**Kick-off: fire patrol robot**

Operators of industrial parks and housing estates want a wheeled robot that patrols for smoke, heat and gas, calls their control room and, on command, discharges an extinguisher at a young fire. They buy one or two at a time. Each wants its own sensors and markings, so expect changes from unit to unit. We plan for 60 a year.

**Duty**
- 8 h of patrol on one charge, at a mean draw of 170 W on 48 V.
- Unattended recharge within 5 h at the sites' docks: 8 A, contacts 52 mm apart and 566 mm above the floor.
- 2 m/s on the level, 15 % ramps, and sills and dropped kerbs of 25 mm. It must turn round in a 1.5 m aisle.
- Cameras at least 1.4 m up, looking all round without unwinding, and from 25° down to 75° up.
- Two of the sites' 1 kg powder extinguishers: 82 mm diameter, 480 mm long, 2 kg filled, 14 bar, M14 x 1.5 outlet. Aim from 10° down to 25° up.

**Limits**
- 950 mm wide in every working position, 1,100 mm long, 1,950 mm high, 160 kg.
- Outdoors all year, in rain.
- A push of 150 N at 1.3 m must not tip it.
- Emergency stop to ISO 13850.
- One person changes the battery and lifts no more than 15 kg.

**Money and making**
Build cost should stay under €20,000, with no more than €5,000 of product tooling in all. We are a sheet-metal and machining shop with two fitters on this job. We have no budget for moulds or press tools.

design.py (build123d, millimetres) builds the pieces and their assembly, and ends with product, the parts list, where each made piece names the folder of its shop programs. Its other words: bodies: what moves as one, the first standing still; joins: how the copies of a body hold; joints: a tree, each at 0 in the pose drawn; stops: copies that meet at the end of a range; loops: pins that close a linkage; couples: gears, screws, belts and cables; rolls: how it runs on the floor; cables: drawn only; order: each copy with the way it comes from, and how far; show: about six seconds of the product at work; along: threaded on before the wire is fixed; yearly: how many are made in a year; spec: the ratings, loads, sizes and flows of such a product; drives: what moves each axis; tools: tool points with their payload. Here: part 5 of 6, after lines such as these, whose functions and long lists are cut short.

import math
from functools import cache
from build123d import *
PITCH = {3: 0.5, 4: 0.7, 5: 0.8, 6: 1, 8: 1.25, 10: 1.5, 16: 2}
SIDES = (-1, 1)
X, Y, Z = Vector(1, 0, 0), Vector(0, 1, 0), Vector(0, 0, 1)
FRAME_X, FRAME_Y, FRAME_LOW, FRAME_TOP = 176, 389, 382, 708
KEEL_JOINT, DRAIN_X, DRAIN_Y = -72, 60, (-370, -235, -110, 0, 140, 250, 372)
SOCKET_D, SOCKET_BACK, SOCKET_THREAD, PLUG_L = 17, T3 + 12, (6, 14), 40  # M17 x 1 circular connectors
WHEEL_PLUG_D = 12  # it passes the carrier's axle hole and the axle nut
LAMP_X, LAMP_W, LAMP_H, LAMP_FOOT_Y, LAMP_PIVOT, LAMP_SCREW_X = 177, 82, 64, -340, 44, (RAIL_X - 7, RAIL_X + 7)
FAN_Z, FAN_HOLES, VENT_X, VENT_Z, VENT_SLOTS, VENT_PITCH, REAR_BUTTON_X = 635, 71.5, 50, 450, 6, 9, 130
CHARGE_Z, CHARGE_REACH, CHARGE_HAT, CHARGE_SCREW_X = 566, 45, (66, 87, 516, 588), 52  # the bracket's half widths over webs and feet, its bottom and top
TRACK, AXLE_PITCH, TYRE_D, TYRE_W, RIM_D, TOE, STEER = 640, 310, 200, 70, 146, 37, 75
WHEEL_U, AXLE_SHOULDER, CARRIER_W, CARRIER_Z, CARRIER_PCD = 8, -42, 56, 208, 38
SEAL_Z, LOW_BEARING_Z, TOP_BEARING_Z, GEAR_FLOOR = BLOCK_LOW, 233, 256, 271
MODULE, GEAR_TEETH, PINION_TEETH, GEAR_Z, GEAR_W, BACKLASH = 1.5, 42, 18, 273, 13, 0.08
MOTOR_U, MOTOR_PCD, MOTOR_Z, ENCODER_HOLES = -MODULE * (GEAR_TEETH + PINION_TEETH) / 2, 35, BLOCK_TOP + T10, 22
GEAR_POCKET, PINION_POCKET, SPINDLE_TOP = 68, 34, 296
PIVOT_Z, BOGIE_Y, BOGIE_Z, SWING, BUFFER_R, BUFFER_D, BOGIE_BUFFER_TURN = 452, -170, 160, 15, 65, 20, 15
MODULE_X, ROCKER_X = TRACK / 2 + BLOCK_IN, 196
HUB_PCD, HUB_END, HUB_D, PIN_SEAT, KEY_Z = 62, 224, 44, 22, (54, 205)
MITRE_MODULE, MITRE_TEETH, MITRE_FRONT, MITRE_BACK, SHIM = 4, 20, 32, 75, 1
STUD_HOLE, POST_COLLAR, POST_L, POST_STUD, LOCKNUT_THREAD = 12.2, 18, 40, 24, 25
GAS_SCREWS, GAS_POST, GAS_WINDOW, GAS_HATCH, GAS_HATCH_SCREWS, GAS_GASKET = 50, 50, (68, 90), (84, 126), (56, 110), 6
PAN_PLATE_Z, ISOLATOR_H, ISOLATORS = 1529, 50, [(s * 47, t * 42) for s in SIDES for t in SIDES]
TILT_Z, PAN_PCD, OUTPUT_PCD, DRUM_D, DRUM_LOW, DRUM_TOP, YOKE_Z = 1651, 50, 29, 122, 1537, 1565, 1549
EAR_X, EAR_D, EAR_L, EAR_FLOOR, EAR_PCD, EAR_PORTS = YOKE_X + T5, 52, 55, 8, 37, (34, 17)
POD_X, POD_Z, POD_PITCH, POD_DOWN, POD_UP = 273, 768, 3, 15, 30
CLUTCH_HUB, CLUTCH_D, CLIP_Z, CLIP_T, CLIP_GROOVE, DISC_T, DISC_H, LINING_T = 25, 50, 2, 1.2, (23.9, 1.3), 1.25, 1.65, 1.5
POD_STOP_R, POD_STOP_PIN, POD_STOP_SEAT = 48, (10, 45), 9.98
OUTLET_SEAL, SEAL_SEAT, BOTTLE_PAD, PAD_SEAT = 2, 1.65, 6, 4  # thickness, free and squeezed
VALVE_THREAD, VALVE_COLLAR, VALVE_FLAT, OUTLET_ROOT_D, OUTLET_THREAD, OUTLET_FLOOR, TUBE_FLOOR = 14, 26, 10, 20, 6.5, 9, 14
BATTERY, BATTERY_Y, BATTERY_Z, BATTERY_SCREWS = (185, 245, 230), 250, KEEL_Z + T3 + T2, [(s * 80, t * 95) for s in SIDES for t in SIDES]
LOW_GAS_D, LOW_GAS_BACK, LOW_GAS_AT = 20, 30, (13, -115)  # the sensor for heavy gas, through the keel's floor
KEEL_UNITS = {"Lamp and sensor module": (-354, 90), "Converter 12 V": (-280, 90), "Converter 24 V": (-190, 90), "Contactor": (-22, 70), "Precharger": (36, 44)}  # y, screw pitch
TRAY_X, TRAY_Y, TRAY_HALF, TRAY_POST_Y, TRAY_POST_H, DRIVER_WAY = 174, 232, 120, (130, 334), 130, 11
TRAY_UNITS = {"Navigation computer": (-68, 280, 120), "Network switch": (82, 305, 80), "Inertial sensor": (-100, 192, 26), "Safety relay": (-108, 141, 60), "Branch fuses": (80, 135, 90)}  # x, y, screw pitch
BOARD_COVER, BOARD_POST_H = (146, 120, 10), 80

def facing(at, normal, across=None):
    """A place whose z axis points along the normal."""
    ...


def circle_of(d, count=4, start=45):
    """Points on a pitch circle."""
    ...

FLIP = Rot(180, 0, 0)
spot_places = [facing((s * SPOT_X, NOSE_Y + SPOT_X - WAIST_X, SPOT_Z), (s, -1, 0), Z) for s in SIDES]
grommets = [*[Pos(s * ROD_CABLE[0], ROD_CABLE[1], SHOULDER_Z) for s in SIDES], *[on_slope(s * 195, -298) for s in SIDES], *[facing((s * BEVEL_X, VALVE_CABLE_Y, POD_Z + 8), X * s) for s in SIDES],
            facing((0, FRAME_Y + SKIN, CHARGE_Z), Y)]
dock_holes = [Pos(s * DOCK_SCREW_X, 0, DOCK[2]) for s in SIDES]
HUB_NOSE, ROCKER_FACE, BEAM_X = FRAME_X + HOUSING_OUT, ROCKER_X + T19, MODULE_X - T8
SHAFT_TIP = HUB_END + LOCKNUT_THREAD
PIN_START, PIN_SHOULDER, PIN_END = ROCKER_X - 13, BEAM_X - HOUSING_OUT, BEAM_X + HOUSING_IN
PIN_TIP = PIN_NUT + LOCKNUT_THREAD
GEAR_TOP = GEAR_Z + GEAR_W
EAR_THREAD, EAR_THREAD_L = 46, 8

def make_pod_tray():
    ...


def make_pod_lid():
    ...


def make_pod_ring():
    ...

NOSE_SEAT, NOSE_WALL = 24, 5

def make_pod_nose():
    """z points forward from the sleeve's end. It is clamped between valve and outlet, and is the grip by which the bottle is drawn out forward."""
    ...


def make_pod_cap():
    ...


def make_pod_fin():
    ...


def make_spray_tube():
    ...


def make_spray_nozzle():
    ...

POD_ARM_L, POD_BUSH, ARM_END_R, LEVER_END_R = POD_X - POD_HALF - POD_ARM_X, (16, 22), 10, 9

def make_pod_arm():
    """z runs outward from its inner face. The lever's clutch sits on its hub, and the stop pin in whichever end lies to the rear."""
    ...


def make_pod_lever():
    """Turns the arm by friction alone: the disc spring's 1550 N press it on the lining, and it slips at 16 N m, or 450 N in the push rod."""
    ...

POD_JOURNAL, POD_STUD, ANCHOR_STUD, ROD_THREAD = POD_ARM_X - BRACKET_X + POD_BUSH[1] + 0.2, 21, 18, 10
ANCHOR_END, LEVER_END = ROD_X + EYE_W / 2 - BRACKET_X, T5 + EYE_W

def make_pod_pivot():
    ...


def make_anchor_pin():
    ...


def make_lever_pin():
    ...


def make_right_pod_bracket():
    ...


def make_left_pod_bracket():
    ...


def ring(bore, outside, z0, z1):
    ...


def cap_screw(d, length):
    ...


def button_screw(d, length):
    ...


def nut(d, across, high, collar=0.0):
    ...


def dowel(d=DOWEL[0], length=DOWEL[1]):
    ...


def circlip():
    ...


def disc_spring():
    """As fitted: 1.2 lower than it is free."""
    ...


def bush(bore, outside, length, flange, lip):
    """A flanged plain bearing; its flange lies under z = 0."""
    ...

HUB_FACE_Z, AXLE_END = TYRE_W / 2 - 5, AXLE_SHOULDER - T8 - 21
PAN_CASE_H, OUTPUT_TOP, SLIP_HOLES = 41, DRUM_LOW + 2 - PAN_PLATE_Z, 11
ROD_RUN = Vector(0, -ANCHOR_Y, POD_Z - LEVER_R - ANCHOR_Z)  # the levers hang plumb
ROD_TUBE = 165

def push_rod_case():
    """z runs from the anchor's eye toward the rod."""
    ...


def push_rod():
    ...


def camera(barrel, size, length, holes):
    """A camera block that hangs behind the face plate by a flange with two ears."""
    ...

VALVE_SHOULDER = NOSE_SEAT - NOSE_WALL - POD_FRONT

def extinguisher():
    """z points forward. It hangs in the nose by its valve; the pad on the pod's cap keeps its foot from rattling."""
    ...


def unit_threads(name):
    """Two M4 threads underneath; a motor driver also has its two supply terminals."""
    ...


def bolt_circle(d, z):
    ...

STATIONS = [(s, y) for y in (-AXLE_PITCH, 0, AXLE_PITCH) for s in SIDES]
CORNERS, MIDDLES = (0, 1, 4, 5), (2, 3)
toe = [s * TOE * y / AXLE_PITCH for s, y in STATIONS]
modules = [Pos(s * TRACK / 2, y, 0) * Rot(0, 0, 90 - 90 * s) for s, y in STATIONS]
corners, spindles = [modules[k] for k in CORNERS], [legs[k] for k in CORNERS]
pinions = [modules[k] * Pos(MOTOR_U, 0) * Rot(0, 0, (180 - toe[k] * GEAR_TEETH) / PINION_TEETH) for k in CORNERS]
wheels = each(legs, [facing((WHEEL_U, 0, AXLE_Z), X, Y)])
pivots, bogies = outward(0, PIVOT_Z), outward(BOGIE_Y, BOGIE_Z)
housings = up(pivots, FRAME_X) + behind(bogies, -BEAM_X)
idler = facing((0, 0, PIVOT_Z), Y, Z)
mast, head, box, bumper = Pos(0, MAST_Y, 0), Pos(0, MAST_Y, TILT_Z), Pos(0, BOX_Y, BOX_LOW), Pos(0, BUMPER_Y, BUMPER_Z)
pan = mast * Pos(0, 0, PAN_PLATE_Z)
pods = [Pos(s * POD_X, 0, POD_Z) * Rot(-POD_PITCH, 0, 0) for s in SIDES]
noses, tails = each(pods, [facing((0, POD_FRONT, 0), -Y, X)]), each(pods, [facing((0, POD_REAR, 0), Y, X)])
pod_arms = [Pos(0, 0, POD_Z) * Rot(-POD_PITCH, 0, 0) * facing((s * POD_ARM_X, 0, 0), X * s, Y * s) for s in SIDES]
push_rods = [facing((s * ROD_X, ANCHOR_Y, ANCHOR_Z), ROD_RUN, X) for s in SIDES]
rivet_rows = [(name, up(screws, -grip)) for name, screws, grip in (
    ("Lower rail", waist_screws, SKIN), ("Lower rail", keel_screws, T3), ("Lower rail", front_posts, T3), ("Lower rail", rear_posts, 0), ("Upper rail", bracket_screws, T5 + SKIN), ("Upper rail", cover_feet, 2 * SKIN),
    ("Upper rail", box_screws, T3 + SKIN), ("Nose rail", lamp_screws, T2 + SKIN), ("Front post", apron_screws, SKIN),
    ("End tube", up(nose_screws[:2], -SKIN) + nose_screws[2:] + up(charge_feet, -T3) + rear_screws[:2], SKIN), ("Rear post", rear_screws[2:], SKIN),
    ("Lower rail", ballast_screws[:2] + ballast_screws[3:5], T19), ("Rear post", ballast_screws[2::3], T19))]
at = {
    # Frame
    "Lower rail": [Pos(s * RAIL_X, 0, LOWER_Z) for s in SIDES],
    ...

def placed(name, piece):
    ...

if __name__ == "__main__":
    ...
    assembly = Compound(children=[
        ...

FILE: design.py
        *placed("Zoom camera", camera(30, 38, 86, (0, 25))),  # Zoom camera
        *placed("Camera screw", cap_screw(3, 6)),  # Camera screw
        *placed("Left pod bracket", make_left_pod_bracket()),  # Left pod bracket
        *placed("Right pod bracket", make_right_pod_bracket()),  # Right pod bracket
        *placed("Pod bracket screw", button_screw(5, 16)),  # Pod bracket screw
        *placed("Pod arm", make_pod_arm()),  # Pod arm
        *placed("Pod bush", bush(12.02, POD_BUSH[0], POD_BUSH[1], 22, 0.9)),  # Pod bush
        *placed("Pod stop pin", dowel(*POD_STOP_PIN)),  # Pod stop pin
        *placed("Clutch lining", ring(30, CLUTCH_D, 0, LINING_T)),  # Clutch lining
        *placed("Pod lever", make_pod_lever()),  # Pod lever
        *placed("Clutch spring", disc_spring()),  # Clutch spring
        *placed("Clutch shim", ring(25.1, 35, 0, SHIM)),  # Clutch shim
        *placed("Clutch circlip", circlip()),  # Clutch circlip
        *placed("Pod pivot", make_pod_pivot()),  # Pod pivot
        *placed("Pod pivot nut", nut(12, 18, 10.8, 3.6)),  # Pod pivot nut
        *placed("Arm washer", ring(8.4, 20, 0, 1.5)),  # Arm washer
        *placed("Arm nut", nut(8, 13, 6.8, 2.4)),  # Arm nut
        *placed("Push rod case", push_rod_case()),  # Push rod case
        *placed("Push rod", push_rod()),  # Push rod
        *placed("Anchor pin", make_anchor_pin()),  # Anchor pin
        *placed("Anchor nut", nut(10, 16, 8.4, 3)),  # Anchor nut
        *placed("Lever pin", make_lever_pin()),  # Lever pin
        *placed("Rod washer", ring(6.4, 12, 0, 1.6)),  # Rod washer
        *placed("Rod nut", nut(6, 10, 5.2, 1.8)),  # Rod nut
        *placed("Pod tray", make_pod_tray()),  # Pod tray
        *placed("Pod lid", make_pod_lid()),  # Pod lid
        *placed("Pod ring", make_pod_ring()),  # Pod ring
        *placed("Sleeve screw", button_screw(4, 8)),  # Sleeve screw
        *placed("Belly screw", cap_screw(4, 10)),  # Belly screw
        *placed("Ring screw", button_screw(5, 10)),  # Ring screw
        *placed("Pad screw", cap_screw(5, 30)),  # Pad screw
        *placed("Pod fin", make_pod_fin()),  # Pod fin
        *placed("Fin screw", button_screw(3, 6)),  # Fin screw
        *placed("Pod nose", make_pod_nose()),  # Pod nose
        *placed("Pod nose screw", cap_screw(4, 14)),  # Pod nose screw
        *placed("Spray tube", make_spray_tube()),  # Spray tube
        *placed("Muzzle screw", cap_screw(3, 4)),  # Muzzle screw
        *placed("Spray nozzle", make_spray_nozzle()),  # Spray nozzle
        *placed("Outlet seal", ring(7, 11.8, 0, OUTLET_SEAL)),  # Outlet seal
        *placed("Extinguisher", extinguisher()),  # Extinguisher
        *placed("Pod cap", make_pod_cap()),  # Pod cap
        *placed("Bottle pad", ring(40, 76, 0, BOTTLE_PAD)),  # Bottle pad
        *placed("Pod cap screw", button_screw(4, 12)),  # Pod cap screw
    ])

S235, S355, DC01, C45, CRMO, FREE = "mild steel S235", "structural steel S355", "steel DC01", "steel C45", "alloy steel 42CrMo4", "free-cutting steel 11SMnPb30"
AL5052, AL6061, GEAR_STEEL = "aluminium 5052-H32", "aluminium 6061-T6", "case-hardening steel 16MnCr5"
GRAPHITE, BLACK, BLACK_ZINC = "#565a66 paint", "#2c2d33 paint", "#2a2b2e zinc steel"
ANODISED, GREY_ANODISED = "#35363c anodised aluminium", "#4f545c anodised aluminium"
HUB_MOTOR = "servo hub motor 200 mm, 48 V 180 W, 7 N m, IP65, with encoder and spring-applied brake of 7 N m"
STEERING_MOTOR = "servo gearmotor 48 V 70 W, planetary 81:1, 8 N m"
SPINDLE_BEARING = "tapered roller bearing 32005, 25 x 47 x 15, 32 kN static"
PAN_DRIVE = "hollow-shaft servo actuator 24 V 15 W, strain wave 100:1, 3 N m, with cross roller bearing and absolute encoder"
TILT_DRIVE = "servo actuator 24 V 8 W, strain wave 100:1, 2 N m, with CAN driver and absolute encoder on its output"
SLIP_RING = "capsule slip ring, 12 ways 2 A and Ethernet"
PUSH_ROD = "self-locking linear actuator 24 V 20 W, 500 N, 50 stroke, with CAN driver, potentiometer and adjustable end switches"
LIDAR, DETECTOR = "16-channel lidar 12 V 12 W", "image fire detector 24 V 6 W with sunshade"
WORK_LAMP, SPOT_LAMP = "LED work lamp 12 V 18 W", "round LED marker lamp 12 V 3 W, M6 stud"
DISPLAY, CHARGER = "panel battery display 12 V 0.2 W, on CAN", "sprung charging contact block 58 V 20 A, with blocking diode"
STOP_BUTTON = "emergency stop button 22 mm, three normally closed contacts 24 V 6 A"


def thread(male, d, pitch, z0, z1):
    return {"male": male, "d": d, "pitch": pitch, "from": [0, 0, z0], "to": [0, 0, z1]}


def hole(d, place, depth):
    return {"male": False, "d": d, "pitch": PITCH[d], "from": list(place.position), "to": list((place * Pos(0, 0, -depth)).position)}


def made(material, finish, *threads):
    return {"material": material, "finish": finish} | ({"threads": threads} if threads else {})


def standard(name):
    """Button screws are stainless; cap screws are plated. Threads without a lock nut are set with medium thread locker."""
    finish = {"ISO7380": "stainless steel", "ISO4762": "zinc steel"}.get(name.split()[0])
    return {"bought": name} | ({"finish": finish} if finish else {})


def unit(name, grams, finish, *threads, **more):
    return {"bought": name, "grams": grams, "finish": finish, **more} | ({"threads": threads} if threads else {})


def equipped(piece, name, grams, finish):
    return unit(name, grams, finish, *[hole(4, place, 9) for place in unit_threads(piece)])


pieces = {
    "Lower rail": made(S235, BLACK),
    "Upper rail": made(S235, BLACK),
    "Nose rail": made(S235, BLACK),
    "Front post": made(S235, BLACK),
    "Rear post": made(S235, BLACK),
    "Cross tube": made(S235, BLACK),
    "End tube": made(S235, BLACK),
    "Pivot plate": made(S235, BLACK),
    "Idler plate": made(S235, BLACK),
    "Tie plate": made(S235, BLACK),
    "Crush sleeve": made(S235, BLACK),
    "Mast plate": made(S235, BLACK),
    "Hood bridge": made(S235, BLACK),
    "Bridge nut": standard("CLINCH M5"),
    "Rivet nut": unit("rivet nut M5, small countersunk head, for walls to 3 mm", 1.6, "zinc steel", thread(False, 5, 0.8, -3.5, -10), set=True),
    "Pivot housing": made(AL6061, ANODISED),
    "Pivot screw": standard("ISO4762 M6x18"),
    "Pivot outer ring": standard("BEARING 6205"),
    "Pivot inner ring": standard("BEARING 6205"),
    "Bearing spacer": made(FREE, "blackened steel"),
    "Half shaft": made(CRMO, BLACK_ZINC, thread(True, 20, 1.5, HUB_END, SHAFT_TIP)),
    "Shaft key": unit("parallel key DIN 6885 A 8 x 7 x 25", 10, "steel"),
    "Gear shim": unit("shim DIN 988 25 x 35, chosen from 0.1 to 2", 3.7, "steel"),
    "Mitre gear": unit("mitre gear m4 z20, hardened, bore 25 with keyway", 1020, "blackened steel", hole(6, facing((32, 0, 60), X), 17)),
    "Gear set screw": standard("ISO4026 M6x16"),
    "Idler bush": unit("flanged bronze bush 20 x 25 x 40", 68, "bronze"),
    "Idler shim": unit("shim DIN 988 20 x 28, chosen from 0.1 to 2", 2.4, "steel"),
    "Idler pin": made(CRMO, BLACK_ZINC),
    "Idler screw": standard("ISO4762 M6x16"),
    "Idler steady": made(S235, BLACK_ZINC),
    "Steady screw": standard("ISO7380 M5x10"),
    "Rocker hub": made(C45, BLACK_ZINC),
    "Rocker": made(AL6061, BLACK),
    "Hub screw": standard("ISO4762 M8x25"),
    "Bogie pin": made(CRMO, BLACK_ZINC, thread(True, 20, 1.5, ROCKER_X, PIN_START), thread(True, 20, 1.5, PIN_END, PIN_TIP)),
    "Bogie pin nut": standard("ISO4035 M20x1.5"),
    "Bogie washer": unit("hardened precision washer 20.2 x 32 x 3", 11, "steel"),
    "Pivot nut": standard("ISO10511 M20x1.5"),
    "Bogie beam": made(S355, BLACK),
    "Stop post": made(CRMO, BLACK_ZINC, thread(True, 12, 1.5, -3, -POST_STUD)),
    "Buffer": unit("polyurethane bush 12 x 20 x 22, 95 Shore A", 5.3, "black plastic", material="TPU"),
    "Post nut": standard("ISO10511 M12x1.5"),
    "Cable clamp": unit("split twin clamp for two 7 mm cables", 8, "black plastic", material="PA6"),
    "Clamp spacer": unit("spacer sleeve 6.4 x 14 x 28", 9, "aluminium"),
    "Front clamp screw": standard("ISO4762 M6x55"),
    "Rear clamp screw": standard("ISO4762 M6x25"),
    "Rear spacer": made(AL6061, ANODISED),
    "Module bolt": standard("ISO4762 M8x20"),
    "Rear module bolt": standard("ISO4762 M8x60"),
    "Steering housing": made(AL6061, ANODISED),
    "Leg block": made(AL6061, ANODISED),
    "Spindle outer ring": unit(SPINDLE_BEARING, 42, "steel"),
    "Spindle inner ring": unit(SPINDLE_BEARING, 72, "steel"),
    "Spindle spacer": made(FREE, "blackened steel"),
    "Spindle shim": unit("precision shim ring 25 x 30, chosen from 1 to 1.7 in steps of 0.05", 1.7, "steel"),
    "Spindle seal": unit("radial lip seal 30 x 47 x 7", 14, "black rubber", material="rubber NBR"),
    "Spindle": made(C45, BLACK_ZINC, thread(True, 16, 1.5, GEAR_TOP + 2, SPINDLE_TOP)),
    "Spindle key": unit("parallel key DIN 6885 A 6 x 6 x 12", 3, "steel"),
    "Steering gear": made(GEAR_STEEL, "steel"),
    "Spindle nut": standard("ISO4035 M16x1.5"),
    "Magnet holder": made("brass C360", "brass"),
    "Encoder magnet": standard("MAGNET 6x3"),
    "Lid dowel": standard("ISO2338 5x14"),
    "Housing lid": made(AL6061, ANODISED),
    "Lid screw": standard("ISO4762 M4x18"),
    "Steering motor": unit(STEERING_MOTOR, 672, "#30343a paint", *[hole(4, Pos(*p) * FLIP, 9) for p in circle_of(MOTOR_PCD)]),
    "Steering motor shaft": unit(STEERING_MOTOR, 28, "steel"),
    "Motor screw": standard("ISO4762 M4x12"),
    "Pinion": made(GEAR_STEEL, "steel"),
    "Steering encoder": unit("absolute magnetic encoder 14 bit, 5 V, with two limit switch outputs", 40, "aluminium"),
    "Encoder screw": standard("ISO4762 M3x10"),
    "Stop pin": unit("hardened dowel pin ISO 8734 8 x 28", 11, "steel"),
    "Spindle dowel": standard("ISO2338 5x14"),
    "Leg dowel": standard("ISO2338 5x14"),
    "Carrier": made(S355, BLACK),
    "Carrier screw": standard("ISO7380 M6x16"),
    "Hub stator": unit(HUB_MOTOR, 1350, "steel", thread(True, 16, 1.5, AXLE_SHOULDER - 5, AXLE_END)),
    "Hub rotor": unit(HUB_MOTOR, 1050, "#3a3d42 paint"),
    "Tyre": unit("solid block-tread tyre 200 x 70 for the hub motor", 850, "#45474a rubber", material="rubber NR"),
    "Axle nut": standard("ISO10511 M16x1.5"),
    "Module cover": made(AL5052, GRAPHITE),
    "Cover cheek": made(AL5052, GRAPHITE),
    "Cover screw": standard("ISO7380 M4x8"),
    "Housing screw": standard("ISO7380 M4x6"),
    "Nose pan": made(AL5052, GRAPHITE),

    "Keel pan": made(AL5052, GRAPHITE),
    "Battery rail": made(AL5052, GRAPHITE),
    "Dock bracket": made(AL5052, GRAPHITE),
    "Keel screw": standard("ISO7380 M5x12"),
    "Keel socket": unit("keyed panel socket M17, IP67, 16 A, fitted from behind, with a plugged lead", 22, "nickel", thread(True, SOCKET_D, 1, 0, SOCKET_THREAD[1])),
    "Socket nut": unit("panel nut M17 x 1", 5, "nickel", thread(False, SOCKET_D, 1, 0, 4)),
    "Lead plug": unit("keyed cable plug M17, IP67, 16 A, moulded onto its lead", 28, "black plastic", thread(False, SOCKET_D, 1, *SOCKET_THREAD)),
    "Wheel socket": unit("keyed panel socket M17 for a slim M12 motor plug, IP67, 16 A, fitted from behind, with a plugged lead", 22, "nickel", thread(True, SOCKET_D, 1, 0, SOCKET_THREAD[1]), thread(False, WHEEL_PLUG_D, 1, *SOCKET_THREAD)),
    "Wheel plug": unit("slim keyed motor plug M12, 12 mm over all, IP67, 16 A, moulded onto its lead", 12, "black plastic", thread(True, WHEEL_PLUG_D, 1, *SOCKET_THREAD)),
    "Battery": unit("LiFePO4 battery 48 V 30 Ah 60 A, IP65, with fuse, protection board, thermistor, shunt and charge counter on CAN, and a blind-mate socket for its poles, CAN and remote switch", 13000, "#24508c paint", *[hole(6, Pos(*p) * FLIP, 12) for p in BATTERY_SCREWS]),
    "Battery screw": standard("ISO7380 M6x16"),
    "Ballast plate": made(S235, BLACK),
    "Ballast screw": standard("ISO4762 M5x30"),
    "Battery dock": unit("floating blind-mate connector 58 V 80 A, two poles and five signal contacts, with a face seal", 130, "black plastic", *[hole(5, p, 10) for p in dock_holes]),
    "Dock screw": standard("ISO7380 M5x12"),
    "Lamp and sensor module": equipped("Lamp and sensor module", "CAN input and output module 12 V, twelve channels of 3 A, IP67", 160, "black plastic"),
    "Fuse block": equipped("Fuse block", "fuse block 58 V, main fuse 60 A, three branch fuses and a return bar, sealed cover IP67", 150, "black plastic"),
    "Precharger": equipped("Precharger", "potted precharge module 48 V, 22 ohm, for a contactor with a 24 V coil", 60, "black plastic"),
    "Contactor": equipped("Contactor", "sealed DC contactor 48 V 100 A, 24 V coil with suppressor, mirror contact", 330, "black plastic"),
    "Converter 24 V": equipped("Converter 24 V", "DC-DC converter 48 V to 24 V 10 A, IP67", 380, "aluminium"),
    "Converter 12 V": equipped("Converter 12 V", "DC-DC converter 48 V to 12 V 20 A, IP67", 380, "aluminium"),
    "Keel unit screw": standard("ISO7380 M4x16"),
    "Keel spacer": unit("spacer sleeve 4.3 x 14 x 6", 2.2, "aluminium"),
    "Low gas sensor": unit("flammable gas sensor head M20 x 1.5 with splash guard, IP65, 12 V 1 W", 120, "stainless steel", thread(True, LOW_GAS_D, 1.5, 0, -20)),
    "Low gas sensor nut": standard("ISO4035 M20x1.5"),
    "Driver tray": made(AL5052, "aluminium"),
    "Motor driver": equipped("Motor driver", "two-channel servo driver 48 V, 15 A rated and 30 A peak a channel, CAN, with safe torque off, and brake outputs on a 24 V feed of their own", 430, "#202226 paint"),
    "Busbar": made("copper", "tin"),
    "Busbar screw": standard("ISO7380 M4x8"),
    "Driver screw": standard("ISO7380 M4x10"),
    "Tray post": unit("hexagon spacer M5 x 130, male and female", 30, "aluminium", thread(True, 5, 0.8, 0, -12), thread(False, 5, 0.8, TRAY_POST_H, TRAY_POST_H - 12)),
    "Driver roof": made(AL5052, "aluminium"),
    "Fuse block screw": standard("ISO7380 M4x8"),
    "Computer tray": made(AL5052, "aluminium"),
    "Tray screw": standard("ISO7380 M5x10"),
    "Navigation computer": equipped("Navigation computer", "fanless navigation computer 12 V 25 W, CAN and Ethernet", 1000, "aluminium"),
    "Network switch": equipped("Network switch", "Ethernet switch 8 ports 12 V 4 W", 260, "#2a4f8a paint"),
    "Inertial sensor": equipped("Inertial sensor", "inertial measuring unit 5 V 0.3 W", 50, "#d9721c paint"),
    "Safety relay": equipped("Safety relay", "safety relay 24 V 2 W, two channels, monitored reset and feedback, force-guided contacts 8 A", 220, "#e0b820 plastic"),
    "Branch fuses": equipped("Branch fuses", "fuse block 12 V 30 A, eight branch fuses and a return bar", 130, "black plastic"),
    "Tray unit screw": standard("ISO7380 M4x10"),
    "Board standoff": standard("STANDOFF M3x8"),
    "Safety board": made("FR4", "green"),
    "Board screw": standard("ISO7380 M3x6"),
    "Board post": unit("hexagon spacer M3 x 80, male and female", 6, "aluminium", thread(True, 3, 0.5, 0, -6), thread(False, 3, 0.5, BOARD_POST_H, BOARD_POST_H - 6)),
    "Board cover": made(AL5052, "aluminium"),
    "Left panel": made(AL5052, GRAPHITE),
    "Right panel": made(AL5052, GRAPHITE),
    "Waist screw": standard("ISO7380 M5x12"),
    "Hatch nut": standard("CLINCH M4"),
    "Hatch cover": made(AL5052, GRAPHITE),
    "Hatch screw": standard("ISO7380 M4x8"),
    "Nose panel": made(DC01, GRAPHITE),
    "Apron": made(DC01, GRAPHITE),
    "Centre plate": made(DC01, GRAPHITE),
    "Nose screw": standard("ISO7380 M5x12"),
    "Apron screw": standard("ISO7380 M5x12"),
    "Console": made("PA12", "#4a4e58 plastic"),
    "Console insert": standard("INSERT M4x6"),
    "Console screw": standard("ISO7380 M4x8"),
    "Display": unit(DISPLAY, 45, "#33363c plastic"),
    "Display glass": unit(DISPLAY, 8, "#b9c79a plastic"),
    "Scanner": unit("single-line obstacle scanner 12 V 2 W", 160, "#17151c plastic", *[hole(3, Pos(s * 25, 6) * FLIP, 7) for s in SIDES]),
    "Scanner screw": standard("ISO7380 M3x8"),
    "Spot lamp": unit(SPOT_LAMP, 66, "#6b6f76 paint", thread(True, 6, 1, 0, -9)),
    "Spot lens": unit(SPOT_LAMP, 3, "#f2f2ee plastic"),
    "Spot lamp nut": standard("CLINCH M6"),
    "Lamp bracket": made(DC01, BLACK),
    "Lamp foot screw": standard("ISO7380 M5x12"),
    "Work lamp": unit(WORK_LAMP, 260, "#34363c paint", *[hole(5, facing((s * LAMP_W / 2, 0, 0), X * s), 10) for s in SIDES]),
    "Lamp reflector": unit(WORK_LAMP, 25, "#f0f0ea plastic"),
    "Lamp lens screw": unit(WORK_LAMP, 0.25, "stainless steel"),
    "Lamp screw": standard("ISO7380 M5x10"),
    "Grommet": unit("grommet for a 10 mm hole", 0.5, "black rubber", material="rubber EPDM"),
    "Rear panel": made(AL5052, GRAPHITE),
    "Rear screw": standard("ISO7380 M5x12"),
    "Door nut": standard("CLINCH M4"),
    "Battery door": made(AL5052, GRAPHITE),
    "Door screw": standard("ISO7380 M4x8"),
    "Fan": unit("fan 80 x 25 with filter, 24 V 2 W", 90, "black plastic", *[hole(4, Pos(s * FAN_HOLES / 2, t * FAN_HOLES / 2), 10) for s in SIDES for t in SIDES]),
    "Fan screw": standard("ISO7380 M4x12"),
    "Louvre": unit("louvred rain grille 80 x 80 with filter mat, IP54", 25, "black plastic"),
    "Louvre nut": standard("CLINCH M4"),
    "Louvre screw": standard("ISO7380 M4x8"),
    "Charge bracket": made(AL5052, GRAPHITE),
    "Charge bracket screw": standard("ISO7380 M5x16"),
    "Charge block": unit(CHARGER, 90, "black plastic", *[hole(4, Pos(s * CHARGE_SCREW_X, 0) * FLIP, 9) for s in SIDES]),
    "Charge contact": unit(CHARGER, 50, "copper"),
    "Charge screw": standard("ISO7380 M4x10"),
    "Docking camera": unit("wide-angle docking camera M22 x 1.5, IP67, 12 V 1.5 W", 40, "black plastic", thread(True, 22, 1.5, 0, -12)),
    "Rear sensor": unit("ultrasonic range sensor M12 x 1, 12 V 0.5 W", 25, "stainless steel", thread(True, 12, 1, 0, -8)),
    "Rear sensor nut": standard("ISO4035 M12x1"),
    "Stop button": unit(STOP_BUTTON, 60, "#c0281e plastic", thread(True, 22, 1.5, 0, -12)),
    "Rear stop button": unit(STOP_BUTTON, 60, "#c0281e plastic", thread(True, 22, 1.5, 0, -12)),
    "Nose stop button": unit(STOP_BUTTON, 60, "#c0281e plastic", thread(True, 22, 1.5, 0, -12)),
    "Key switch": unit("main key switch 22 mm, off, run and tow, three poles, 58 V 6 A", 55, "stainless steel", thread(True, 22, 1.5, 0, -12)),
    "Brake knob": unit("spring-return mushroom button 22 mm, one normally open contact 24 V 6 A", 60, "#2b2426 plastic", thread(True, 22, 1.5, 0, -12)),
    "Button nut": unit("panel nut M22 x 1.5", 3, "black plastic", thread(False, 22, 1.5, 0, 5)),
    "Hood": made(DC01, GRAPHITE),
    "Hood screw": standard("ISO7380 M5x8"),
    "Lidar seat": made(DC01, GRAPHITE),
    "Lidar": unit(LIDAR, 800, "#e4e4e2 paint", thread(False, 6.35, 1.27, 0, 10)),
    "Lidar window": unit(LIDAR, 70, "#2a72b8 plastic"),
    "Lidar screw": unit("button head screw 1/4-20 x 3/8", 3, "stainless steel", thread(True, 6.35, 1.27, 0, -9.5)),
    "Badge plate": made(DC01, "#555560 paint"),
    "Badge nut": standard("CLINCH M4"),
    "Badge screw": standard("ISO7380 M4x8"),
    "Cheek switch": unit("push button 12 mm, 24 V 2 A (start, reset)", 14, "stainless steel", thread(True, 12, 1, 0, -12)),
    "Cheek switch nut": standard("ISO4035 M12x1"),
    "Speaker": unit("weatherproof loudspeaker with amplifier, 12 V 10 W", 170, "black plastic"),
    "Speaker stud": standard("STUD M4x12"),
    "Speaker nut": standard("ISO10511 M4"),
    "Top cover": made(AL5052, GRAPHITE),
    "Top cover screw": standard("ISO7380 M5x12"),
    "Rain dam": unit("self-adhesive closed-cell sponge rubber strip 10 x 10", 14, "black rubber", material="foam"),
    "Box floor": made(AL5052, BLACK),
    "Box wall": made(AL5052, BLACK),
    "Box screw": standard("ISO7380 M5x16"),
    "Box nut": standard("CLINCH M4"),
    "Video computer": equipped("Video computer", "fanless video computer 12 V 20 W", 750, "aluminium"),
    "Radio router": equipped("Radio router", "cellular and wireless LAN router with satellite receiver, 12 V 6 W", 280, "#202226 paint"),
    "Box unit screw": standard("ISO7380 M4x10"),
    "Box lid": made(AL5052, GRAPHITE),
    "Box lid screw": standard("ISO7380 M4x8"),
    "Antenna": unit("combined cellular, wireless LAN and satellite antenna, M12 stud", 90, "black plastic", thread(True, 12, 1, 0, -12)),
    "Antenna nut": standard("ISO4035 M12x1"),
    "Bumper": made(S235, GRAPHITE),
    "Bumper lug": made(S235, GRAPHITE),
    "Bumper plug": unit("ribbed tube plug 50.8 x 25.4", 9, "black plastic", material="LDPE"),
    "Drop sensor": unit("ultrasonic drop sensor M18 x 1, 12 V 0.5 W, side lead", 70, "stainless steel", thread(True, 18, 1, 0, -8)),
    "Range sensor": unit("ultrasonic kerb sensor M12 x 1, 12 V 0.5 W, side lead", 25, "stainless steel", thread(True, 12, 1, 0, -8)),
    "Bumper stay": made(S355, BLACK),
    "Stay bolt": standard("ISO4762 M8x45"),
    "Lug bolt": standard("ISO4762 M8x20"),
    "Bumper nut": standard("ISO7040 M8"),
    "Mast foot": made(S235, GRAPHITE),
    "Mast front": made(DC01, GRAPHITE),
    "Mast back": made(DC01, GRAPHITE),
    "Mast cap": made(S235, GRAPHITE),
    "Mast spigot": made(S235, GRAPHITE),
    "Mast bolt": standard("ISO4762 M8x16"),
    "Mast nut": standard("CLINCH M5"),
    "Earth nut": standard("CLINCH M4"),
    "Earth screw": standard("ISO7380 M4x8"),
    "Gas sensor": equipped("Gas sensor", "gas sensor module (CO, H2S, flammable) 12 V 1 W", 140, "black plastic"),
    "Gas sensor screw": standard("ISO7380 M4x8"),
    "Sensor post": unit("hexagon spacer M4 x 50, male and female", 7, "aluminium", thread(True, 4, 0.7, 0, -8), thread(False, 4, 0.7, GAS_POST, GAS_POST - 8)),
    "Inlet gasket": unit("self-adhesive sponge rubber gasket 62 x 21 x 6", 1, "black rubber", material="foam"),
    "Sensor hatch": made(AL5052, GRAPHITE),
    "Sensor hatch nut": standard("CLINCH M4"),
    "Sensor hatch screw": standard("ISO7380 M4x8"),
    "Mast seal": unit("self-adhesive sponge rubber band 10 x 3", 3, "black rubber", material="foam"),
    "Detector bracket": made(AL5052, GRAPHITE),
    "Mast grommet": unit("grommet for a 14 mm hole in a 4.5 mm wall", 1, "black rubber", material="rubber EPDM"),
    "Bracket screw": standard("ISO7380 M5x10"),
    "Detector": unit(DETECTOR, 1350, "#dcdcd4 paint", *[hole(5, Pos(s * 22, 0) * FLIP, 10) for s in SIDES]),
    "Detector window": unit(DETECTOR, 35, "#e0c37a plastic"),
    "Detector shade": unit(DETECTOR, 95, "#55585e paint"),
    "Detector screw": standard("ISO7380 M5x10"),
    "Mount collar": made(S235, BLACK),
    "Mount plate": made(S235, BLACK),
    "Collar screw": standard("ISO7380 M4x8"),
    "Lock screw": standard("ISO4762 M3x6"),
    "Neck seal": unit("self-adhesive sponge rubber ring 42 x 58 x 11", 3, "#c8c8cc rubber", material="foam"),
    "Isolator": unit("rubber-metal isolator 26 x 50, M6", 40, "#3d3f48 paint", thread(False, 6, 1, 0, 9), thread(True, 6, 1, ISOLATOR_H, ISOLATOR_H + 5)),
    "Isolator screw": standard("ISO7380 M6x12"),
    "Pan plate": made(S235, BLACK),
    "Pan actuator": unit(PAN_DRIVE, 330, "aluminium", *[hole(4, Pos(*p), 8) for p in circle_of(PAN_PCD)], *[hole(3, Pos(s * SLIP_HOLES, 0, -PAN_CASE_H) * FLIP, 7) for s in SIDES]),
    "Pan output": unit(PAN_DRIVE, 120, "steel", *[hole(4, p, 13) for p in bolt_circle(OUTPUT_PCD, OUTPUT_TOP)]),
    "Pan screw": standard("ISO7380 M4x10"),
    "Slip ring": unit(SLIP_RING, 12, "black plastic"),
    "Slip ring rotor": unit(SLIP_RING, 5, "black plastic"),
    "Slip ring screw": standard("ISO7380 M3x8"),
    "Neck plug": unit("sealing insert for a 14 mm bore and two 3.5 mm cables", 2, "black rubber", material="rubber EPDM"),
    "Pan drum": made(AL6061, ANODISED),
    "Yoke": made(AL5052, BLACK),
    "Yoke screw": standard("ISO7380 M4x25"),
    "Tie mount": unit("self-adhesive cable tie mount", 1, "black plastic", material="PA6"),
    "Side drum": made(AL6061, ANODISED, thread(False, EAR_THREAD, 1, EAR_L, EAR_L - EAR_THREAD_L - 1)),
    "Tilt outer ring": standard("BEARING 6803"),
    "Tilt inner ring": standard("BEARING 6803"),
    "Tilt actuator": unit(TILT_DRIVE, 135, "aluminium"),
    "Tilt output": unit(TILT_DRIVE, 25, "steel"),
    "Drum screw": standard("ISO4762 M3x16"),
    "Short drum screw": standard("ISO4762 M3x12"),
    "Drum cap": made(AL6061, ANODISED, thread(True, EAR_THREAD, 1, -2, -EAR_THREAD_L)),
    "Drum gland": unit("cable gland M8 x 1", 1.5, "black plastic", thread(True, 8, 1, 0, -3.5)),
    "Vent plug": unit("breather plug M8 x 1", 5, "#55585e plastic", thread(True, 8, 1, 0, -3)),
    "Head shell": made("PA12", "#555964 paint"),
    "Shell insert": standard("INSERT M3x5"),
    "Trunnion": made("stainless steel 303", "stainless steel"),
    "Trunnion liner": unit("flanged nylon bush 6 x 8 x 20", 0.6, "white plastic", material="PA6"),
    "Trunnion screw": standard("ISO7380 M3x16"),
    "Face gasket": made("rubber EPDM", "black rubber"),
    "Face plate": made(AL6061, GREY_ANODISED),
    "Face screw": standard("ISO4762 M3x12"),
    "Thermal window": unit("germanium window in a 46 mm ring", 14, "aluminium"),
    "Camera window": unit("glass window 37 x 2", 5, "clear", material="glass"),
    "Lens bezel": made(AL5052, "aluminium"),
    "Flood lamp": unit("white LED lamp 12 V 3 W", 9, "#f2f2ee plastic"),
    "Infrared lamp": unit("infrared LED lamp 12 V 1 W", 4, "#f2f2ee plastic"),
    "Thermal camera": unit("thermal camera core 384 x 288, 12 V 1.5 W", 110, "#202226 paint"),
    "Zoom camera": unit("zoom camera block with video encoder and lamp driver, 12 V 5 W", 240, "#202226 paint"),
    "Camera screw": standard("ISO4762 M3x6"),
    "Left pod bracket": made(S355, GRAPHITE),
    "Right pod bracket": made(S355, GRAPHITE),
    "Pod bracket screw": standard("ISO7380 M5x16"),
    "Pod arm": made(AL6061, ANODISED),
    "Pod bush": unit("flanged bronze bush 12 x 16 x 22", 18, "bronze"),
    "Pod stop pin": unit("hardened dowel pin ISO 8734 10 x 45", 27, "steel"),
    "Clutch lining": unit("friction lining 50 x 30 x 1.5 for a torque limiter", 3.5, "#5a4a3a plastic"),
    "Pod lever": made(S355, BLACK_ZINC),
    "Clutch spring": unit("disc spring DIN 2093 C 50, 50 x 25.4 x 1.25, 2.85 free, 1550 N at 1.65", 14, "zinc steel"),
    "Clutch shim": unit("shim DIN 988 25 x 35, chosen from 0.1 to 2", 3.7, "steel"),
    "Clutch circlip": unit("circlip DIN 471 25 x 1.2", 1.9, "blackened steel", flexible=True),
    "Pod pivot": made(CRMO, BLACK_ZINC, thread(True, 12, 1.5, -3, -POD_STUD), thread(True, 8, 1.25, POD_JOURNAL + 2.5, POD_JOURNAL + 12)),
    "Pod pivot nut": standard("ISO10511 M12x1.5"),
    "Arm washer": unit("large washer 8.4 x 20 x 1.5", 3, "stainless steel"),
    "Arm nut": standard("ISO7040 M8"),
    "Push rod case": unit(PUSH_ROD, 380, "aluminium"),
    "Push rod": unit(PUSH_ROD, 70, "stainless steel"),
    "Anchor pin": made(CRMO, BLACK_ZINC, thread(True, 10, 1.5, -3, -ANCHOR_STUD), thread(True, 6, 1, ANCHOR_END + 2, ANCHOR_END + ROD_THREAD)),
    "Anchor nut": standard("ISO7040 M10"),
    "Lever pin": made(CRMO, BLACK_ZINC, thread(True, 6, 1, LEVER_END + 2, LEVER_END + ROD_THREAD)),
    "Rod washer": standard("ISO7089 M6"),
    "Rod nut": standard("ISO7040 M6"),
    "Pod tray": made(AL5052, GRAPHITE),
    "Pod lid": made(AL5052, GRAPHITE),
    "Pod ring": made(AL6061, "aluminium"),
    "Sleeve screw": standard("ISO7380 M4x8"),
    "Belly screw": standard("ISO4762 M4x10"),
    "Ring screw": standard("ISO7380 M5x10"),
    "Pad screw": standard("ISO4762 M5x30"),
    "Pod fin": made(AL6061, GRAPHITE),
    "Fin screw": standard("ISO7380 M3x6"),
    "Pod nose": made("PA12", "#3b3d48 plastic"),
    "Pod nose screw": standard("ISO4762 M4x14"),
    "Spray tube": made(AL6061, GREY_ANODISED, thread(False, VALVE_THREAD, 1.5, -NOSE_WALL, OUTLET_THREAD)),
    "Muzzle screw": standard("ISO4762 M3x4"),
    "Spray nozzle": made(AL6061, ANODISED, thread(False, VALVE_THREAD, 1.5, -NOSE_WALL, OUTLET_THREAD)),
    "Outlet seal": unit("flat seal 7 x 11.8 x 2", 0.2, "black rubber", material="rubber NBR"),
    "Extinguisher": unit("powder extinguisher 1 kg for lying use, with a 24 V 12 W release valve and an M14 x 1.5 outlet", 2000, "#b3201b paint", thread(True, VALVE_THREAD, 1.5, VALVE_SHOULDER, VALVE_SHOULDER + 9)),
    "Pod cap": made(AL5052, GRAPHITE),
    "Bottle pad": unit("self-adhesive sponge rubber ring 40 x 76 x 6", 4, "black rubber", material="foam"),
    "Pod cap screw": standard("ISO7380 M4x12"),
}
for name, piece in pieces.items():
    if "bought" not in piece:
        piece["folder"] = name.lower().replace(" ", "_")


def of(name, *which):
    """The names of a piece's copies: all of them, or those at these places in its list."""
    return [f"{name}-{k + 1}" for k in which or range(len(at[name]))]


def every(*names):
    return [copy for name in names for copy in of(name)]


def share(k, among, *names):
    """The copies of these pieces that belong to the k-th of so many like units."""
    return [copy for name in names for n in [len(at[name]) // among] for copy in of(name)[k * n:(k + 1) * n]]


def place_of(copy):
    name, number = copy.rsplit("-", 1)
    return at[name][int(number) - 1]


def point(place, *offset):
    return [round(v, 3) for v in (place * Pos(*offset)).position]


def axis_of(place, local=Z):
    return [round(v, 5) for v in (place * Pos(local)).position - place.position]


# ---------------------------------------------------------------- links and axes
HANDS = ("left", "right")
STATION_NAMES = [f"{hand} {row}" for row in ("front", "middle", "rear") for hand in HANDS]
CORNER_FIXED = ("Steering housing", "Spindle outer ring", "Spindle seal", "Lid dowel", "Housing lid", "Lid screw", "Steering motor", "Motor screw", "Steering encoder", "Encoder screw", "Stop pin")
CORNER_TURNING = ("Spindle", "Spindle inner ring", "Spindle spacer", "Spindle shim", "Spindle key", "Steering gear", "Spindle nut", "Magnet holder", "Encoder magnet", "Spindle dowel")
LEG, COVER = ("Carrier", "Carrier screw", "Hub stator", "Axle nut"), ("Module cover", "Cover cheek", "Cover screw", "Housing screw")
CLUTCH = ("Clutch lining", "Pod lever", "Clutch spring", "Clutch shim", "Clutch circlip")
POD = ("Pod arm", "Pod bush", "Pod stop pin", *CLUTCH, "Lever pin", "Pod tray", "Pod lid", "Pod ring", "Sleeve screw", "Ring screw", "Pad screw", "Pod fin", "Fin screw", "Pod nose", "Pod nose screw",
       "Belly screw", "Outlet seal", "Extinguisher", "Pod cap", "Bottle pad", "Pod cap screw")
STOP = ("Stop post", "Buffer", "Post nut")
OUTLETS, SIDE_PANELS, POD_BRACKETS = every("Spray tube", "Spray nozzle"), every("Left panel", "Right panel"), every("Left pod bracket", "Right pod bracket")
carried_by = [f"{HANDS[k % 2]} {'rocker' if k > 3 else 'bogie'}" for k in range(6)]
leg_bodies = [f"{name} leg" if k in CORNERS else carried_by[k] for k, name in enumerate(STATION_NAMES)]

bodies = {"hull": of("Lower rail"), "idler": of("Mitre gear", 2) + of("Idler bush")}
joints = [{"name": "differential", "type": "hinge", "on": "hull", "moves": "idler", "at": point(idler), "axis": [0, 1, 0]}]
stops, couples, loops, drives = [], [], [], []


def hinge(name, on, moves, place, axis, *reach, **more):
    joints.append({"name": name, "type": "hinge", "on": on, "moves": moves, "at": point(place), "axis": list(axis), **({"range": list(reach)} if reach else {}), **more})


for k, hand in enumerate(HANDS):
    rocker, bogie = f"{hand} rocker", f"{hand} bogie"
    bodies[rocker] = [*share(k, 2, "Half shaft", "Shaft key", "Gear shim", "Gear set screw", "Rocker hub", "Rocker", "Hub screw", "Bogie pin", "Bogie pin nut", "Bogie washer", "Pivot nut", "Rear spacer", "Rear module bolt", "Rear clamp screw"),
                      *of("Mitre gear", k), *of("Cable clamp", k + 2), *[c for h in (k, k + 2) for c in share(h, 4, "Pivot inner ring", "Bearing spacer")], *share(k + 2, 4, *CORNER_FIXED), *share(k + 4, 6, *COVER)]
    bodies[bogie] = [*share(k, 2, "Bogie beam", "Leg block", "Leg dowel", "Clamp spacer", "Front clamp screw"), *share(k + 2, 4, "Pivot housing", "Pivot screw", "Pivot outer ring", "Module bolt", *STOP),
                     *share(k, 4, "Module bolt", "Cable clamp", *CORNER_FIXED), *share(k + 2, 6, *LEG, *COVER), *share(k, 6, *COVER)]
    hinge(rocker, "hull", rocker, pivots[k] * Pos(0, 0, FRAME_X), X, -SWING, SWING, holds_by="load")
    hinge(bogie, rocker, bogie, bogies[k] * Pos(0, 0, BEAM_X), X, -SWING, SWING, holds_by="load")
    stops += [{"joint": joint, "at": s * SWING, "between": of("Rocker", k) + of("Buffer", n)} for joint, n in ((rocker, k), (bogie, k + 2)) for s in SIDES]
couples += [{"follows": "differential", "drive": "left rocker", "ratio": 1, "between": of("Mitre gear", 2, 0)},
            {"follows": "right rocker", "drive": "differential", "ratio": -1, "between": of("Mitre gear", 1, 2)}]

# Steering: 8 N m at the gearmotor, 42 / 18 in the spur pair, less its losses
for c, k in enumerate(CORNERS):
    steering, pinion = f"{STATION_NAMES[k]} steering", f"{STATION_NAMES[k]} pinion"
    bodies[leg_bodies[k]] = share(c, 4, *CORNER_TURNING) + share(k, 6, *LEG)
    bodies[pinion] = share(c, 4, "Steering motor shaft", "Pinion")
    hinge(steering, carried_by[k], leg_bodies[k], modules[k] * Pos(0, 0, TOP_BEARING_Z), Z, -STEER - toe[k], STEER - toe[k])
    hinge(pinion, carried_by[k], pinion, pinions[c] * Pos(0, 0, MOTOR_Z), Z)
    couples.append({"follows": pinion, "drive": steering, "ratio": -GEAR_TEETH / PINION_TEETH, "between": share(c, 4, "Pinion", "Steering gear")})
    drives.append({"joint": steering, "by": share(c, 4, "Steering motor", "Steering motor shaft"), "rated": 18, "peak": 30, "speed": 90})

for k, name in enumerate(STATION_NAMES):
    bodies[f"{name} wheel"] = share(k, 6, "Hub rotor", "Tyre")
    hinge(f"{name} wheel", leg_bodies[k], f"{name} wheel", wheels[k], axis_of(wheels[k], Z * STATIONS[k][0]))
    drives.append({"joint": f"{name} wheel", "by": share(k, 6, "Hub stator", "Hub rotor"), "rated": 7, "peak": 18, "speed": 250 * 6, "brake": True})

bodies["yoke"] = every("Pan drum", "Pan output", "Slip ring rotor", "Neck plug", "Yoke", "Yoke screw", "Tie mount", "Side drum", "Tilt outer ring", "Tilt actuator", "Drum screw", "Short drum screw", "Drum cap", "Drum gland", "Vent plug")
bodies["head"] = every("Head shell", "Shell insert", "Trunnion", "Trunnion liner", "Trunnion screw", "Tilt inner ring", "Tilt output", "Face gasket", "Face plate", "Face screw", "Thermal window", "Camera window",
                       "Lens bezel", "Flood lamp", "Infrared lamp", "Thermal camera", "Zoom camera", "Camera screw")
hinge("pan", "hull", "yoke", pan, Z)
hinge("tilt", "yoke", "head", head, -X, -30, 90)
drives += [{"joint": "pan", "by": every("Pan actuator", "Pan output"), "rated": 3, "peak": 5, "speed": 60},
           {"joint": "tilt", "by": every("Tilt actuator", "Tilt output"), "rated": 2, "peak": 3, "speed": 40}]

# Pods: 500 N on a 40 mm lever, 17.7 N m at the worst angle. Leant on, a pod slips in its clutch at 16 N m until its pin meets the bracket, which then takes the load.
# Before it aims, the rod runs to both of its ends, and the stops turn a slipped pod back into step. The lever is listed with its pod
for k, hand in enumerate(HANDS):
    pod, case, rod = f"{hand} pod", f"{hand} push rod case", f"{hand} push rod"
    bodies[pod] = share(k, 2, *POD) + [OUTLETS[k]] + of("Muzzle screw") * (k == 0) + of("Grommet", len(grommets) + k) + share(k + 2, 4, "Rod washer", "Rod nut")
    bodies[case], bodies[rod] = of("Push rod case", k), of("Push rod", k)
    hinge(pod, "hull", pod, pod_arms[k], -X, -POD_DOWN - POD_PITCH, POD_UP - POD_PITCH)
    stops += [{"joint": pod, "at": end - POD_PITCH, "between": [*of("Pod stop pin", k), POD_BRACKETS[k]]} for end in (-POD_DOWN, POD_UP)]
    hinge(case, "hull", case, push_rods[k], X)
    joints.append({"name": rod, "type": "slide", "on": case, "moves": rod, "at": point(push_rods[k], 0, 0, ROD_TUBE), "axis": axis_of(push_rods[k])})
    loops.append({"between": [rod, pod], "at": point(push_rods[k], 0, 0, ROD_RUN.length), "axis": [1, 0, 0]})
    drives.append({"joint": pod, "by": share(k, 2, "Push rod case", "Push rod"), "rated": 15, "peak": 16, "speed": 10, "brake": True})


# ---------------------------------------------------------------- joins
def join(how, first, second):
    """Each of the first copies to its one of the second."""
    return [[a, second[k * len(second) // len(first)], how] for k, a in enumerate(first)]


joins = [
    *[j for k in (0, 1) for piece, others in (("Lower rail", ("Front post", "Rear post", "Pivot plate")), ("Upper rail", ("Nose rail", "Rear post", "Pivot plate")), ("Front post", ("Nose rail",)))
      for j in join("weld", share(k, 2, *others), of(piece, k))],
    *[j for k in (0, 1) for j in (*join("weld", of("Cross tube", 0) + of("End tube", 0, 1), of("Front post", k)), *join("weld", of("Cross tube", 1, 2, 3), of("Upper rail", k)),
                                  *join("weld", of("End tube", 2, 3), of("Rear post", k)))],
    *join("weld", of("Pivot plate"), of("Idler plate")), *join("weld", of("Pivot plate"), of("Tie plate")), *join("weld", of("Crush sleeve"), of("Front post")),
    *join("weld", of("Cross tube", 2, 3), of("Mast plate")), *join("weld", of("Cross tube", 1, 2), of("Hood bridge")), *join("weld", of("Cover cheek"), of("Module cover")),
    *join("weld", of("Bumper lug"), of("Bumper")), *join("weld", of("Lidar seat"), of("Hood")), *join("weld", of("Centre plate"), of("Apron")), *join("weld", of("Box wall"), of("Box floor")),
    *join("weld", of("Box wall", 0), of("Box wall", 1)), *join("weld", every("Mast back", "Mast foot", "Mast cap"), of("Mast front")), *join("weld", every("Mast foot", "Mast cap"), of("Mast back")),
    *join("weld", of("Mast spigot"), of("Mast cap")), *join("weld", of("Mount collar"), of("Mount plate")), *join("weld", every("Battery rail", "Dock bracket"), of("Keel pan")),
    *join("press", of("Pivot outer ring"), of("Pivot housing")), *join("press", of("Spindle outer ring"), of("Steering housing")), *join("press", of("Spindle seal"), of("Steering housing")),
    *join("press", of("Stop pin"), of("Steering housing")), *join("press", of("Lid dowel"), of("Steering housing")),
    *join("press", of("Spindle dowel"), of("Spindle")), *join("press", of("Leg dowel"), of("Leg block")),
    *join("press", of("Idler bush"), of("Mitre gear", 2)), *join("press", of("Pod bush"), of("Pod arm")), *join("press", of("Pod stop pin"), of("Pod arm")), *join("press", of("Tilt outer ring"), of("Side drum")),
    *join("press", of("Spindle inner ring"), of("Spindle")), *join("press", of("Tilt inner ring"), of("Trunnion")),
    *join("press", of("Charge contact"), of("Charge block")),  # held on springs in the block, as sold
    *join("press", of("Bumper plug"), of("Bumper")),
    *join("press", of("Console insert"), of("Console")), *join("press", of("Shell insert"), of("Head shell")),  # knurled, and pushed in hot
    *join("press", of("Board standoff"), of("Computer tray")), *join("press", every("Bridge nut", "Speaker stud"), of("Hood bridge")), *join("press", of("Hatch nut"), of("Left panel") + of("Right panel", 0, 0)),
    *join("press", of("Spot lamp nut"), of("Nose panel")), *join("press", of("Door nut"), of("Rear panel")), *join("press", of("Louvre nut"), of("Battery door")), *join("press", of("Badge nut"), of("Hood")), *join("press", of("Box nut"), of("Box wall")),
    *join("press", every("Mast nut", "Earth nut"), of("Mast front")), *join("press", of("Sensor hatch nut"), of("Mast back")), *join("press", of("Neck plug"), of("Pan output")),
    *join("stake", of("Rivet nut"), [of(name)[k * len(at[name]) // len(places)] for name, places in rivet_rows for k in range(len(places))]),
    *join("snap", of("Grommet"), [*SIDE_PANELS, *of("Nose panel", 0, 0), *of("Top cover", 0, 0), *of("Rear panel"), *of("Pod tray")]), *join("snap", of("Mast grommet"), of("Mast front")),
    *join("snap", of("Clutch circlip"), of("Pod arm")),
    *join("glue", of("Pinion"), of("Steering motor shaft")),  # keyed, and set with retaining compound
    *join("glue", of("Lever pin"), of("Pod lever")), *join("glue", of("Clutch lining"), of("Pod arm")), *join("glue", of("Rain dam"), of("Box floor")), *join("glue", of("Buffer"), of("Stop post")), *join("glue", of("Bottle pad"), of("Pod cap")),
    *join("glue", of("Mast seal"), of("Mast front")), *join("glue", of("Inlet gasket"), of("Gas sensor")), *join("glue", of("Neck seal"), of("Mount plate")), *join("glue", of("Tie mount"), of("Yoke")),
    *join("glue", of("Slip ring rotor"), of("Pan output")), *join("glue", of("Trunnion liner"), of("Trunnion", 0)),
    *join("glue", of("Display"), of("Console")), *join("glue", of("Display glass"), of("Display")),  # a bead of sealant under each
    *join("glue", of("Tyre"), of("Hub rotor")),  # bonded to the rim by the motor's maker
    *join("glue", of("Magnet holder"), of("Spindle")), *join("glue", of("Encoder magnet"), of("Magnet holder")),
    *join("glue", every("Thermal window", "Camera window", "Lens bezel", "Flood lamp", "Infrared lamp"), of("Face plate")),
]


# ---------------------------------------------------------------- order of assembly
def put(copies, *moves):
    """One step: the copies come in by these moves, which are listed from their place outward."""
    moves = [Vector(m) for m in moves]
    if len(moves) == 1:
        return {"put": copies, "from": [round(v, 5) for v in moves[0].normalized()], "travel": round(moves[0].length, 2)}
    return {"put": copies, **({"path": [[round(v, 3) for v in m] for m in moves]} if moves else {})}


def axial(copies, travel=30):
    """Steps that bring copies in along their own z axes; from behind if the travel is negative."""
    ways = {}
    for copy in copies:
        ways.setdefault(tuple(axis_of(place_of(copy))), []).append(copy)
    return [put(group, Vector(way) * travel) for way, group in ways.items()]


def group(name, first, *steps):
    return {"group": name, "steps": [put(first), *steps]}


def bearing(name, n):
    return of(f"{name} outer ring", n) + of(f"{name} inner ring", n)


def cartridge(h):
    out = Vector(axis_of(housings[h]))
    return [put(bearing("Pivot", 2 * h), -out * 30), put(of("Bearing spacer", h), out * 50), put(bearing("Pivot", 2 * h + 1), out * 30)]


def stop_steps(h):
    return [step for name in STOP for step in axial(of(name, h))]


def keel_group(name, end, *first):
    """A pan with what it carries, before (-1) or behind (1) the joint."""
    mine = lambda *names: [copy for copy in every(*names) if (place_of(copy).position.Y - KEEL_JOINT) * end > 0]
    return group(name.lower(), of(name), *first, *axial(mine("Keel socket", "Wheel socket"), -25), *axial(mine("Socket nut"), 20), *axial(mine("Keel spacer")), put(mine(*KEEL_UNITS), Z * 130),
                 *axial(mine("Keel unit screw")))


def leg_steps(k):
    return [put(of("Carrier", k), -Z * 30), *axial(share(k, 6, "Carrier screw")), put([f"@{STATION_NAMES[k]} wheel"], Vector(axis_of(wheels[k])) * 90), *axial(of("Axle nut", k))]


order = [group(f"{name} wheel", share(k, 6, "Hub stator", "Hub rotor"), *axial(of("Tyre", k), 80)) for k, name in enumerate(STATION_NAMES)]
for c, k in enumerate(CORNERS):
    mine = lambda *names: share(c, 4, *names)
    order += [group(f"{STATION_NAMES[k]} drive", mine("Housing lid"), put(mine("Steering motor", "Steering motor shaft"), Z * 40), *axial(mine("Motor screw")), put(mine("Pinion"), -Z * 30),
                    put(mine("Steering encoder"), Z * 20), *axial(mine("Encoder screw"))),
              group(f"{STATION_NAMES[k]} module", mine("Steering housing"), put(bearing("Spindle", 2 * c), -Z * 30), put(mine("Spindle seal"), -Z * 20), put(mine("Spindle spacer"), Z * 50), put(mine("Spindle shim"), Z * 50),
                    put(bearing("Spindle", 2 * c + 1), Z * 40), put(mine("Stop pin"), -Z * 20), put(mine("Spindle"), -Z * 90), put(mine("Spindle key"), Vector(axis_of(spindles[c], X)) * 8, Z * 40),
                    put(mine("Steering gear"), Z * 40), put(mine("Spindle nut"), Z * 20), put(mine("Magnet holder"), Z * 10), put(mine("Encoder magnet"), Z * 10),
                    *axial(mine("Lid dowel", "Spindle dowel")), put([f"@{STATION_NAMES[k]} drive"], Z * 40), *axial(mine("Lid screw"), 90), *leg_steps(k))]
order += [group(f"{STATION_NAMES[k]} module", of("Leg block", k - 2), *axial(share(k - 2, 2, "Leg dowel")), *leg_steps(k)) for k in MIDDLES]
order += [group(f"{name} cover", of("Module cover", k), *axial(of("Cover cheek", 2 * k)), *axial(of("Cover cheek", 2 * k + 1), -30)) for k, name in enumerate(STATION_NAMES)]
for k, (hand, s) in enumerate(zip(HANDS, SIDES)):
    mine, out = lambda *names: share(k, 2, *names), X * s
    order += [group(f"{hand} pivot", of("Pivot housing", k), *cartridge(k), put(mine("Half shaft"), -out * 130), put(mine("Gear shim"), -out * 50), put(mine("Shaft key"), Z * 20)),
              group(f"{hand} bogie bearing", of("Pivot housing", k + 2), *cartridge(k + 2)),
              group(f"{hand} bogie", mine("Bogie beam"), put([f"@{hand} bogie bearing"], -out * 70), *axial(share(k + 2, 4, "Pivot screw")), *stop_steps(k + 2),
                    *axial(mine("Clamp spacer")), *axial(of("Cable clamp", k)), *axial(mine("Front clamp screw"), 60),
                    put([f"@{hand} front module"], out * 60), put([f"@{hand} middle module"], out * 60), *axial(share(k, 4, "Module bolt") + share(k + 2, 4, "Module bolt"))),
              group(f"{hand} suspension", mine("Rocker"), put(mine("Rocker hub"), out * 40), *axial(mine("Hub screw")), put(mine("Bogie pin"), out * 40), *axial(mine("Bogie pin nut")),
                    *axial(of("Cable clamp", k + 2)), *axial(mine("Rear clamp screw")),
                    put([f"@{hand} bogie"], out * 110), *axial(mine("Bogie washer")), *axial(mine("Pivot nut")[1:]),
                    put(mine("Rear spacer"), out * 20), put([f"@{hand} rear module"], out * 60), *axial(mine("Rear module bolt"), 60)),
              group(f"{hand} outlet", [OUTLETS[k]], *axial(mine("Outlet seal"), -30), *axial(of("Muzzle screw") * (k == 0))),
              group(f"{hand} charge", mine("Extinguisher"), *axial(mine("Pod nose"), 40), put([f"@{hand} outlet"], Vector(axis_of(noses[k])) * 30)),
              group(f"{hand} pod cap", mine("Pod cap"), *axial(mine("Bottle pad"), -20)),
              group(f"{hand} pod lid", mine("Pod lid"), *axial(mine("Pod fin"), 40), *axial(mine("Fin screw"), 20)),
              group(f"{hand} pod", mine("Pod tray"), *axial(of("Grommet", len(grommets) + k), 20), put(mine("Pod ring"), Vector(axis_of(pods[k])) * 100), *axial(mine("Ring screw", "Belly screw")),
                    put([f"@{hand} pod lid"], Vector(axis_of(pods[k])) * 60), *axial(mine("Sleeve screw")), put([f"@{hand} pod cap"], Vector(axis_of(tails[k])) * 30), *axial(mine("Pod cap screw"))),
              group(f"{hand} lever", mine("Pod lever"), *axial(mine("Lever pin"), -40)),
              group(f"{hand} pod arm", mine("Pod arm"), *axial(mine("Pod stop pin", "Clutch lining"), -40), put([f"@{hand} lever"], -out * 40),
                    *[put(mine(name), -out * 20) for name in CLUTCH[2:]], *axial(mine("Pod bush"), -40)),
              group(f"{hand} launcher", [POD_BRACKETS[k]], *axial(mine("Pod pivot", "Anchor pin")), *axial(mine("Pod pivot nut", "Anchor nut")), put([f"@{hand} pod arm"], out * 50),
                    *axial(mine("Arm washer")), *axial(mine("Arm nut")), put(mine("Push rod case", "Push rod"), out * 60), *axial(of("Rod washer", k, k + 2)), *axial(of("Rod nut", k, k + 2)),
                    put([f"@{hand} pod"], out * 40), *axial(mine("Pad screw"), 60)),
              group(f"{hand} work lamp", mine("Work lamp", "Lamp reflector", "Lamp lens screw"))]
order += [
    group("idler", of("Mitre gear", 2), *axial(of("Idler bush"), -50)),
    group("idler pin", of("Idler pin"), *axial(of("Idler shim"), -150)),
    keel_group("Nose pan", -1, *axial(of("Low gas sensor"), 60), *axial(of("Low gas sensor nut"), 60)), keel_group("Keel pan", 1, put(every("Battery rail", "Dock bracket"), Z * 130), put(of("Battery dock"), Y * 30), *axial(of("Dock screw"))),
    group("driver roof", of("Driver roof"), *axial(of("Fuse block")), *axial(of("Fuse block screw"))),
    group("driver tray", of("Driver tray"), put(of("Motor driver"), Z * 30), *axial(of("Driver screw")), *axial(of("Busbar"), 10), *axial(of("Busbar screw"), 15)),
    group("computer tray", of("Computer tray"), put(of("Board standoff"), -Z * 20), put(every("Safety board", *TRAY_UNITS), Z * 30), *axial(of("Board screw", 0, 1) + every("Board post", "Tray unit screw")),
          *axial(of("Board cover")), *axial(of("Board screw", 2, 3, 4, 5))),

    group("console", of("Console"), *axial(of("Console insert"), 20), put(every("Display", "Display glass"), -Y * 30), put(of("Scanner"), -Y * 90), *axial(of("Scanner screw"), 10)),
    group("nose", of("Nose panel"), *axial(of("Spot lamp nut") + of("Grommet", 2, 3), 15), put(["@console"], -Y * 80), *axial(of("Console screw")),
          *axial(of("Nose stop button"), 60), *axial(of("Button nut", 5), 60),
          *[put(share(k, 2, "Spot lamp", "Spot lens"), Vector(axis_of(spot_places[k])) * 30) for k in (0, 1)]),
    group("apron", of("Apron"), *axial(of("Centre plate"))),
    group("tail", of("Rear panel"), *axial(of("Door nut") + of("Grommet", 6), 15), put(of("Fan"), -Y * 30), *axial(of("Louvre", 0)), *axial(of("Fan screw")),
          *axial(every("Rear stop button", "Key switch", "Docking camera", "Rear sensor"), 60), *axial(of("Button nut", 1, 2, 4) + of("Rear sensor nut"), 60)),
    group("charger", of("Charge bracket"), put(every("Charge block", "Charge contact"), Y * 30), *axial(of("Charge screw"))),
    group("door", of("Battery door"), *axial(of("Louvre nut"), 15), *axial(of("Louvre", 1, 2)), *axial(of("Louvre screw"))),
    group("left panel", of("Left panel"), *axial(of("Hatch nut")[:4], 15), *axial(of("Brake knob") + of("Grommet", 0), 60), *axial(of("Button nut", 3), 60)),
    group("right panel", of("Right panel"), *axial(of("Hatch nut")[4:], 15), *axial(of("Grommet", 1))),
    group("top cover", of("Top cover"), *axial(of("Grommet", 4, 5)), *axial(of("Stop button"), 60), *axial(of("Button nut", 0), 60)),
    group("hood", of("Hood"), *axial(of("Badge nut"), 15), put(of("Lidar seat"), Z * 60), *axial(every("Badge plate", "Cheek switch")), *axial(every("Badge screw", "Cheek switch nut")),
          put(every("Lidar", "Lidar window"), Z * 20), *axial(of("Lidar screw"), 60)),
    group("box lid", of("Box lid"), *axial(of("Antenna")), *axial(of("Antenna nut"))),
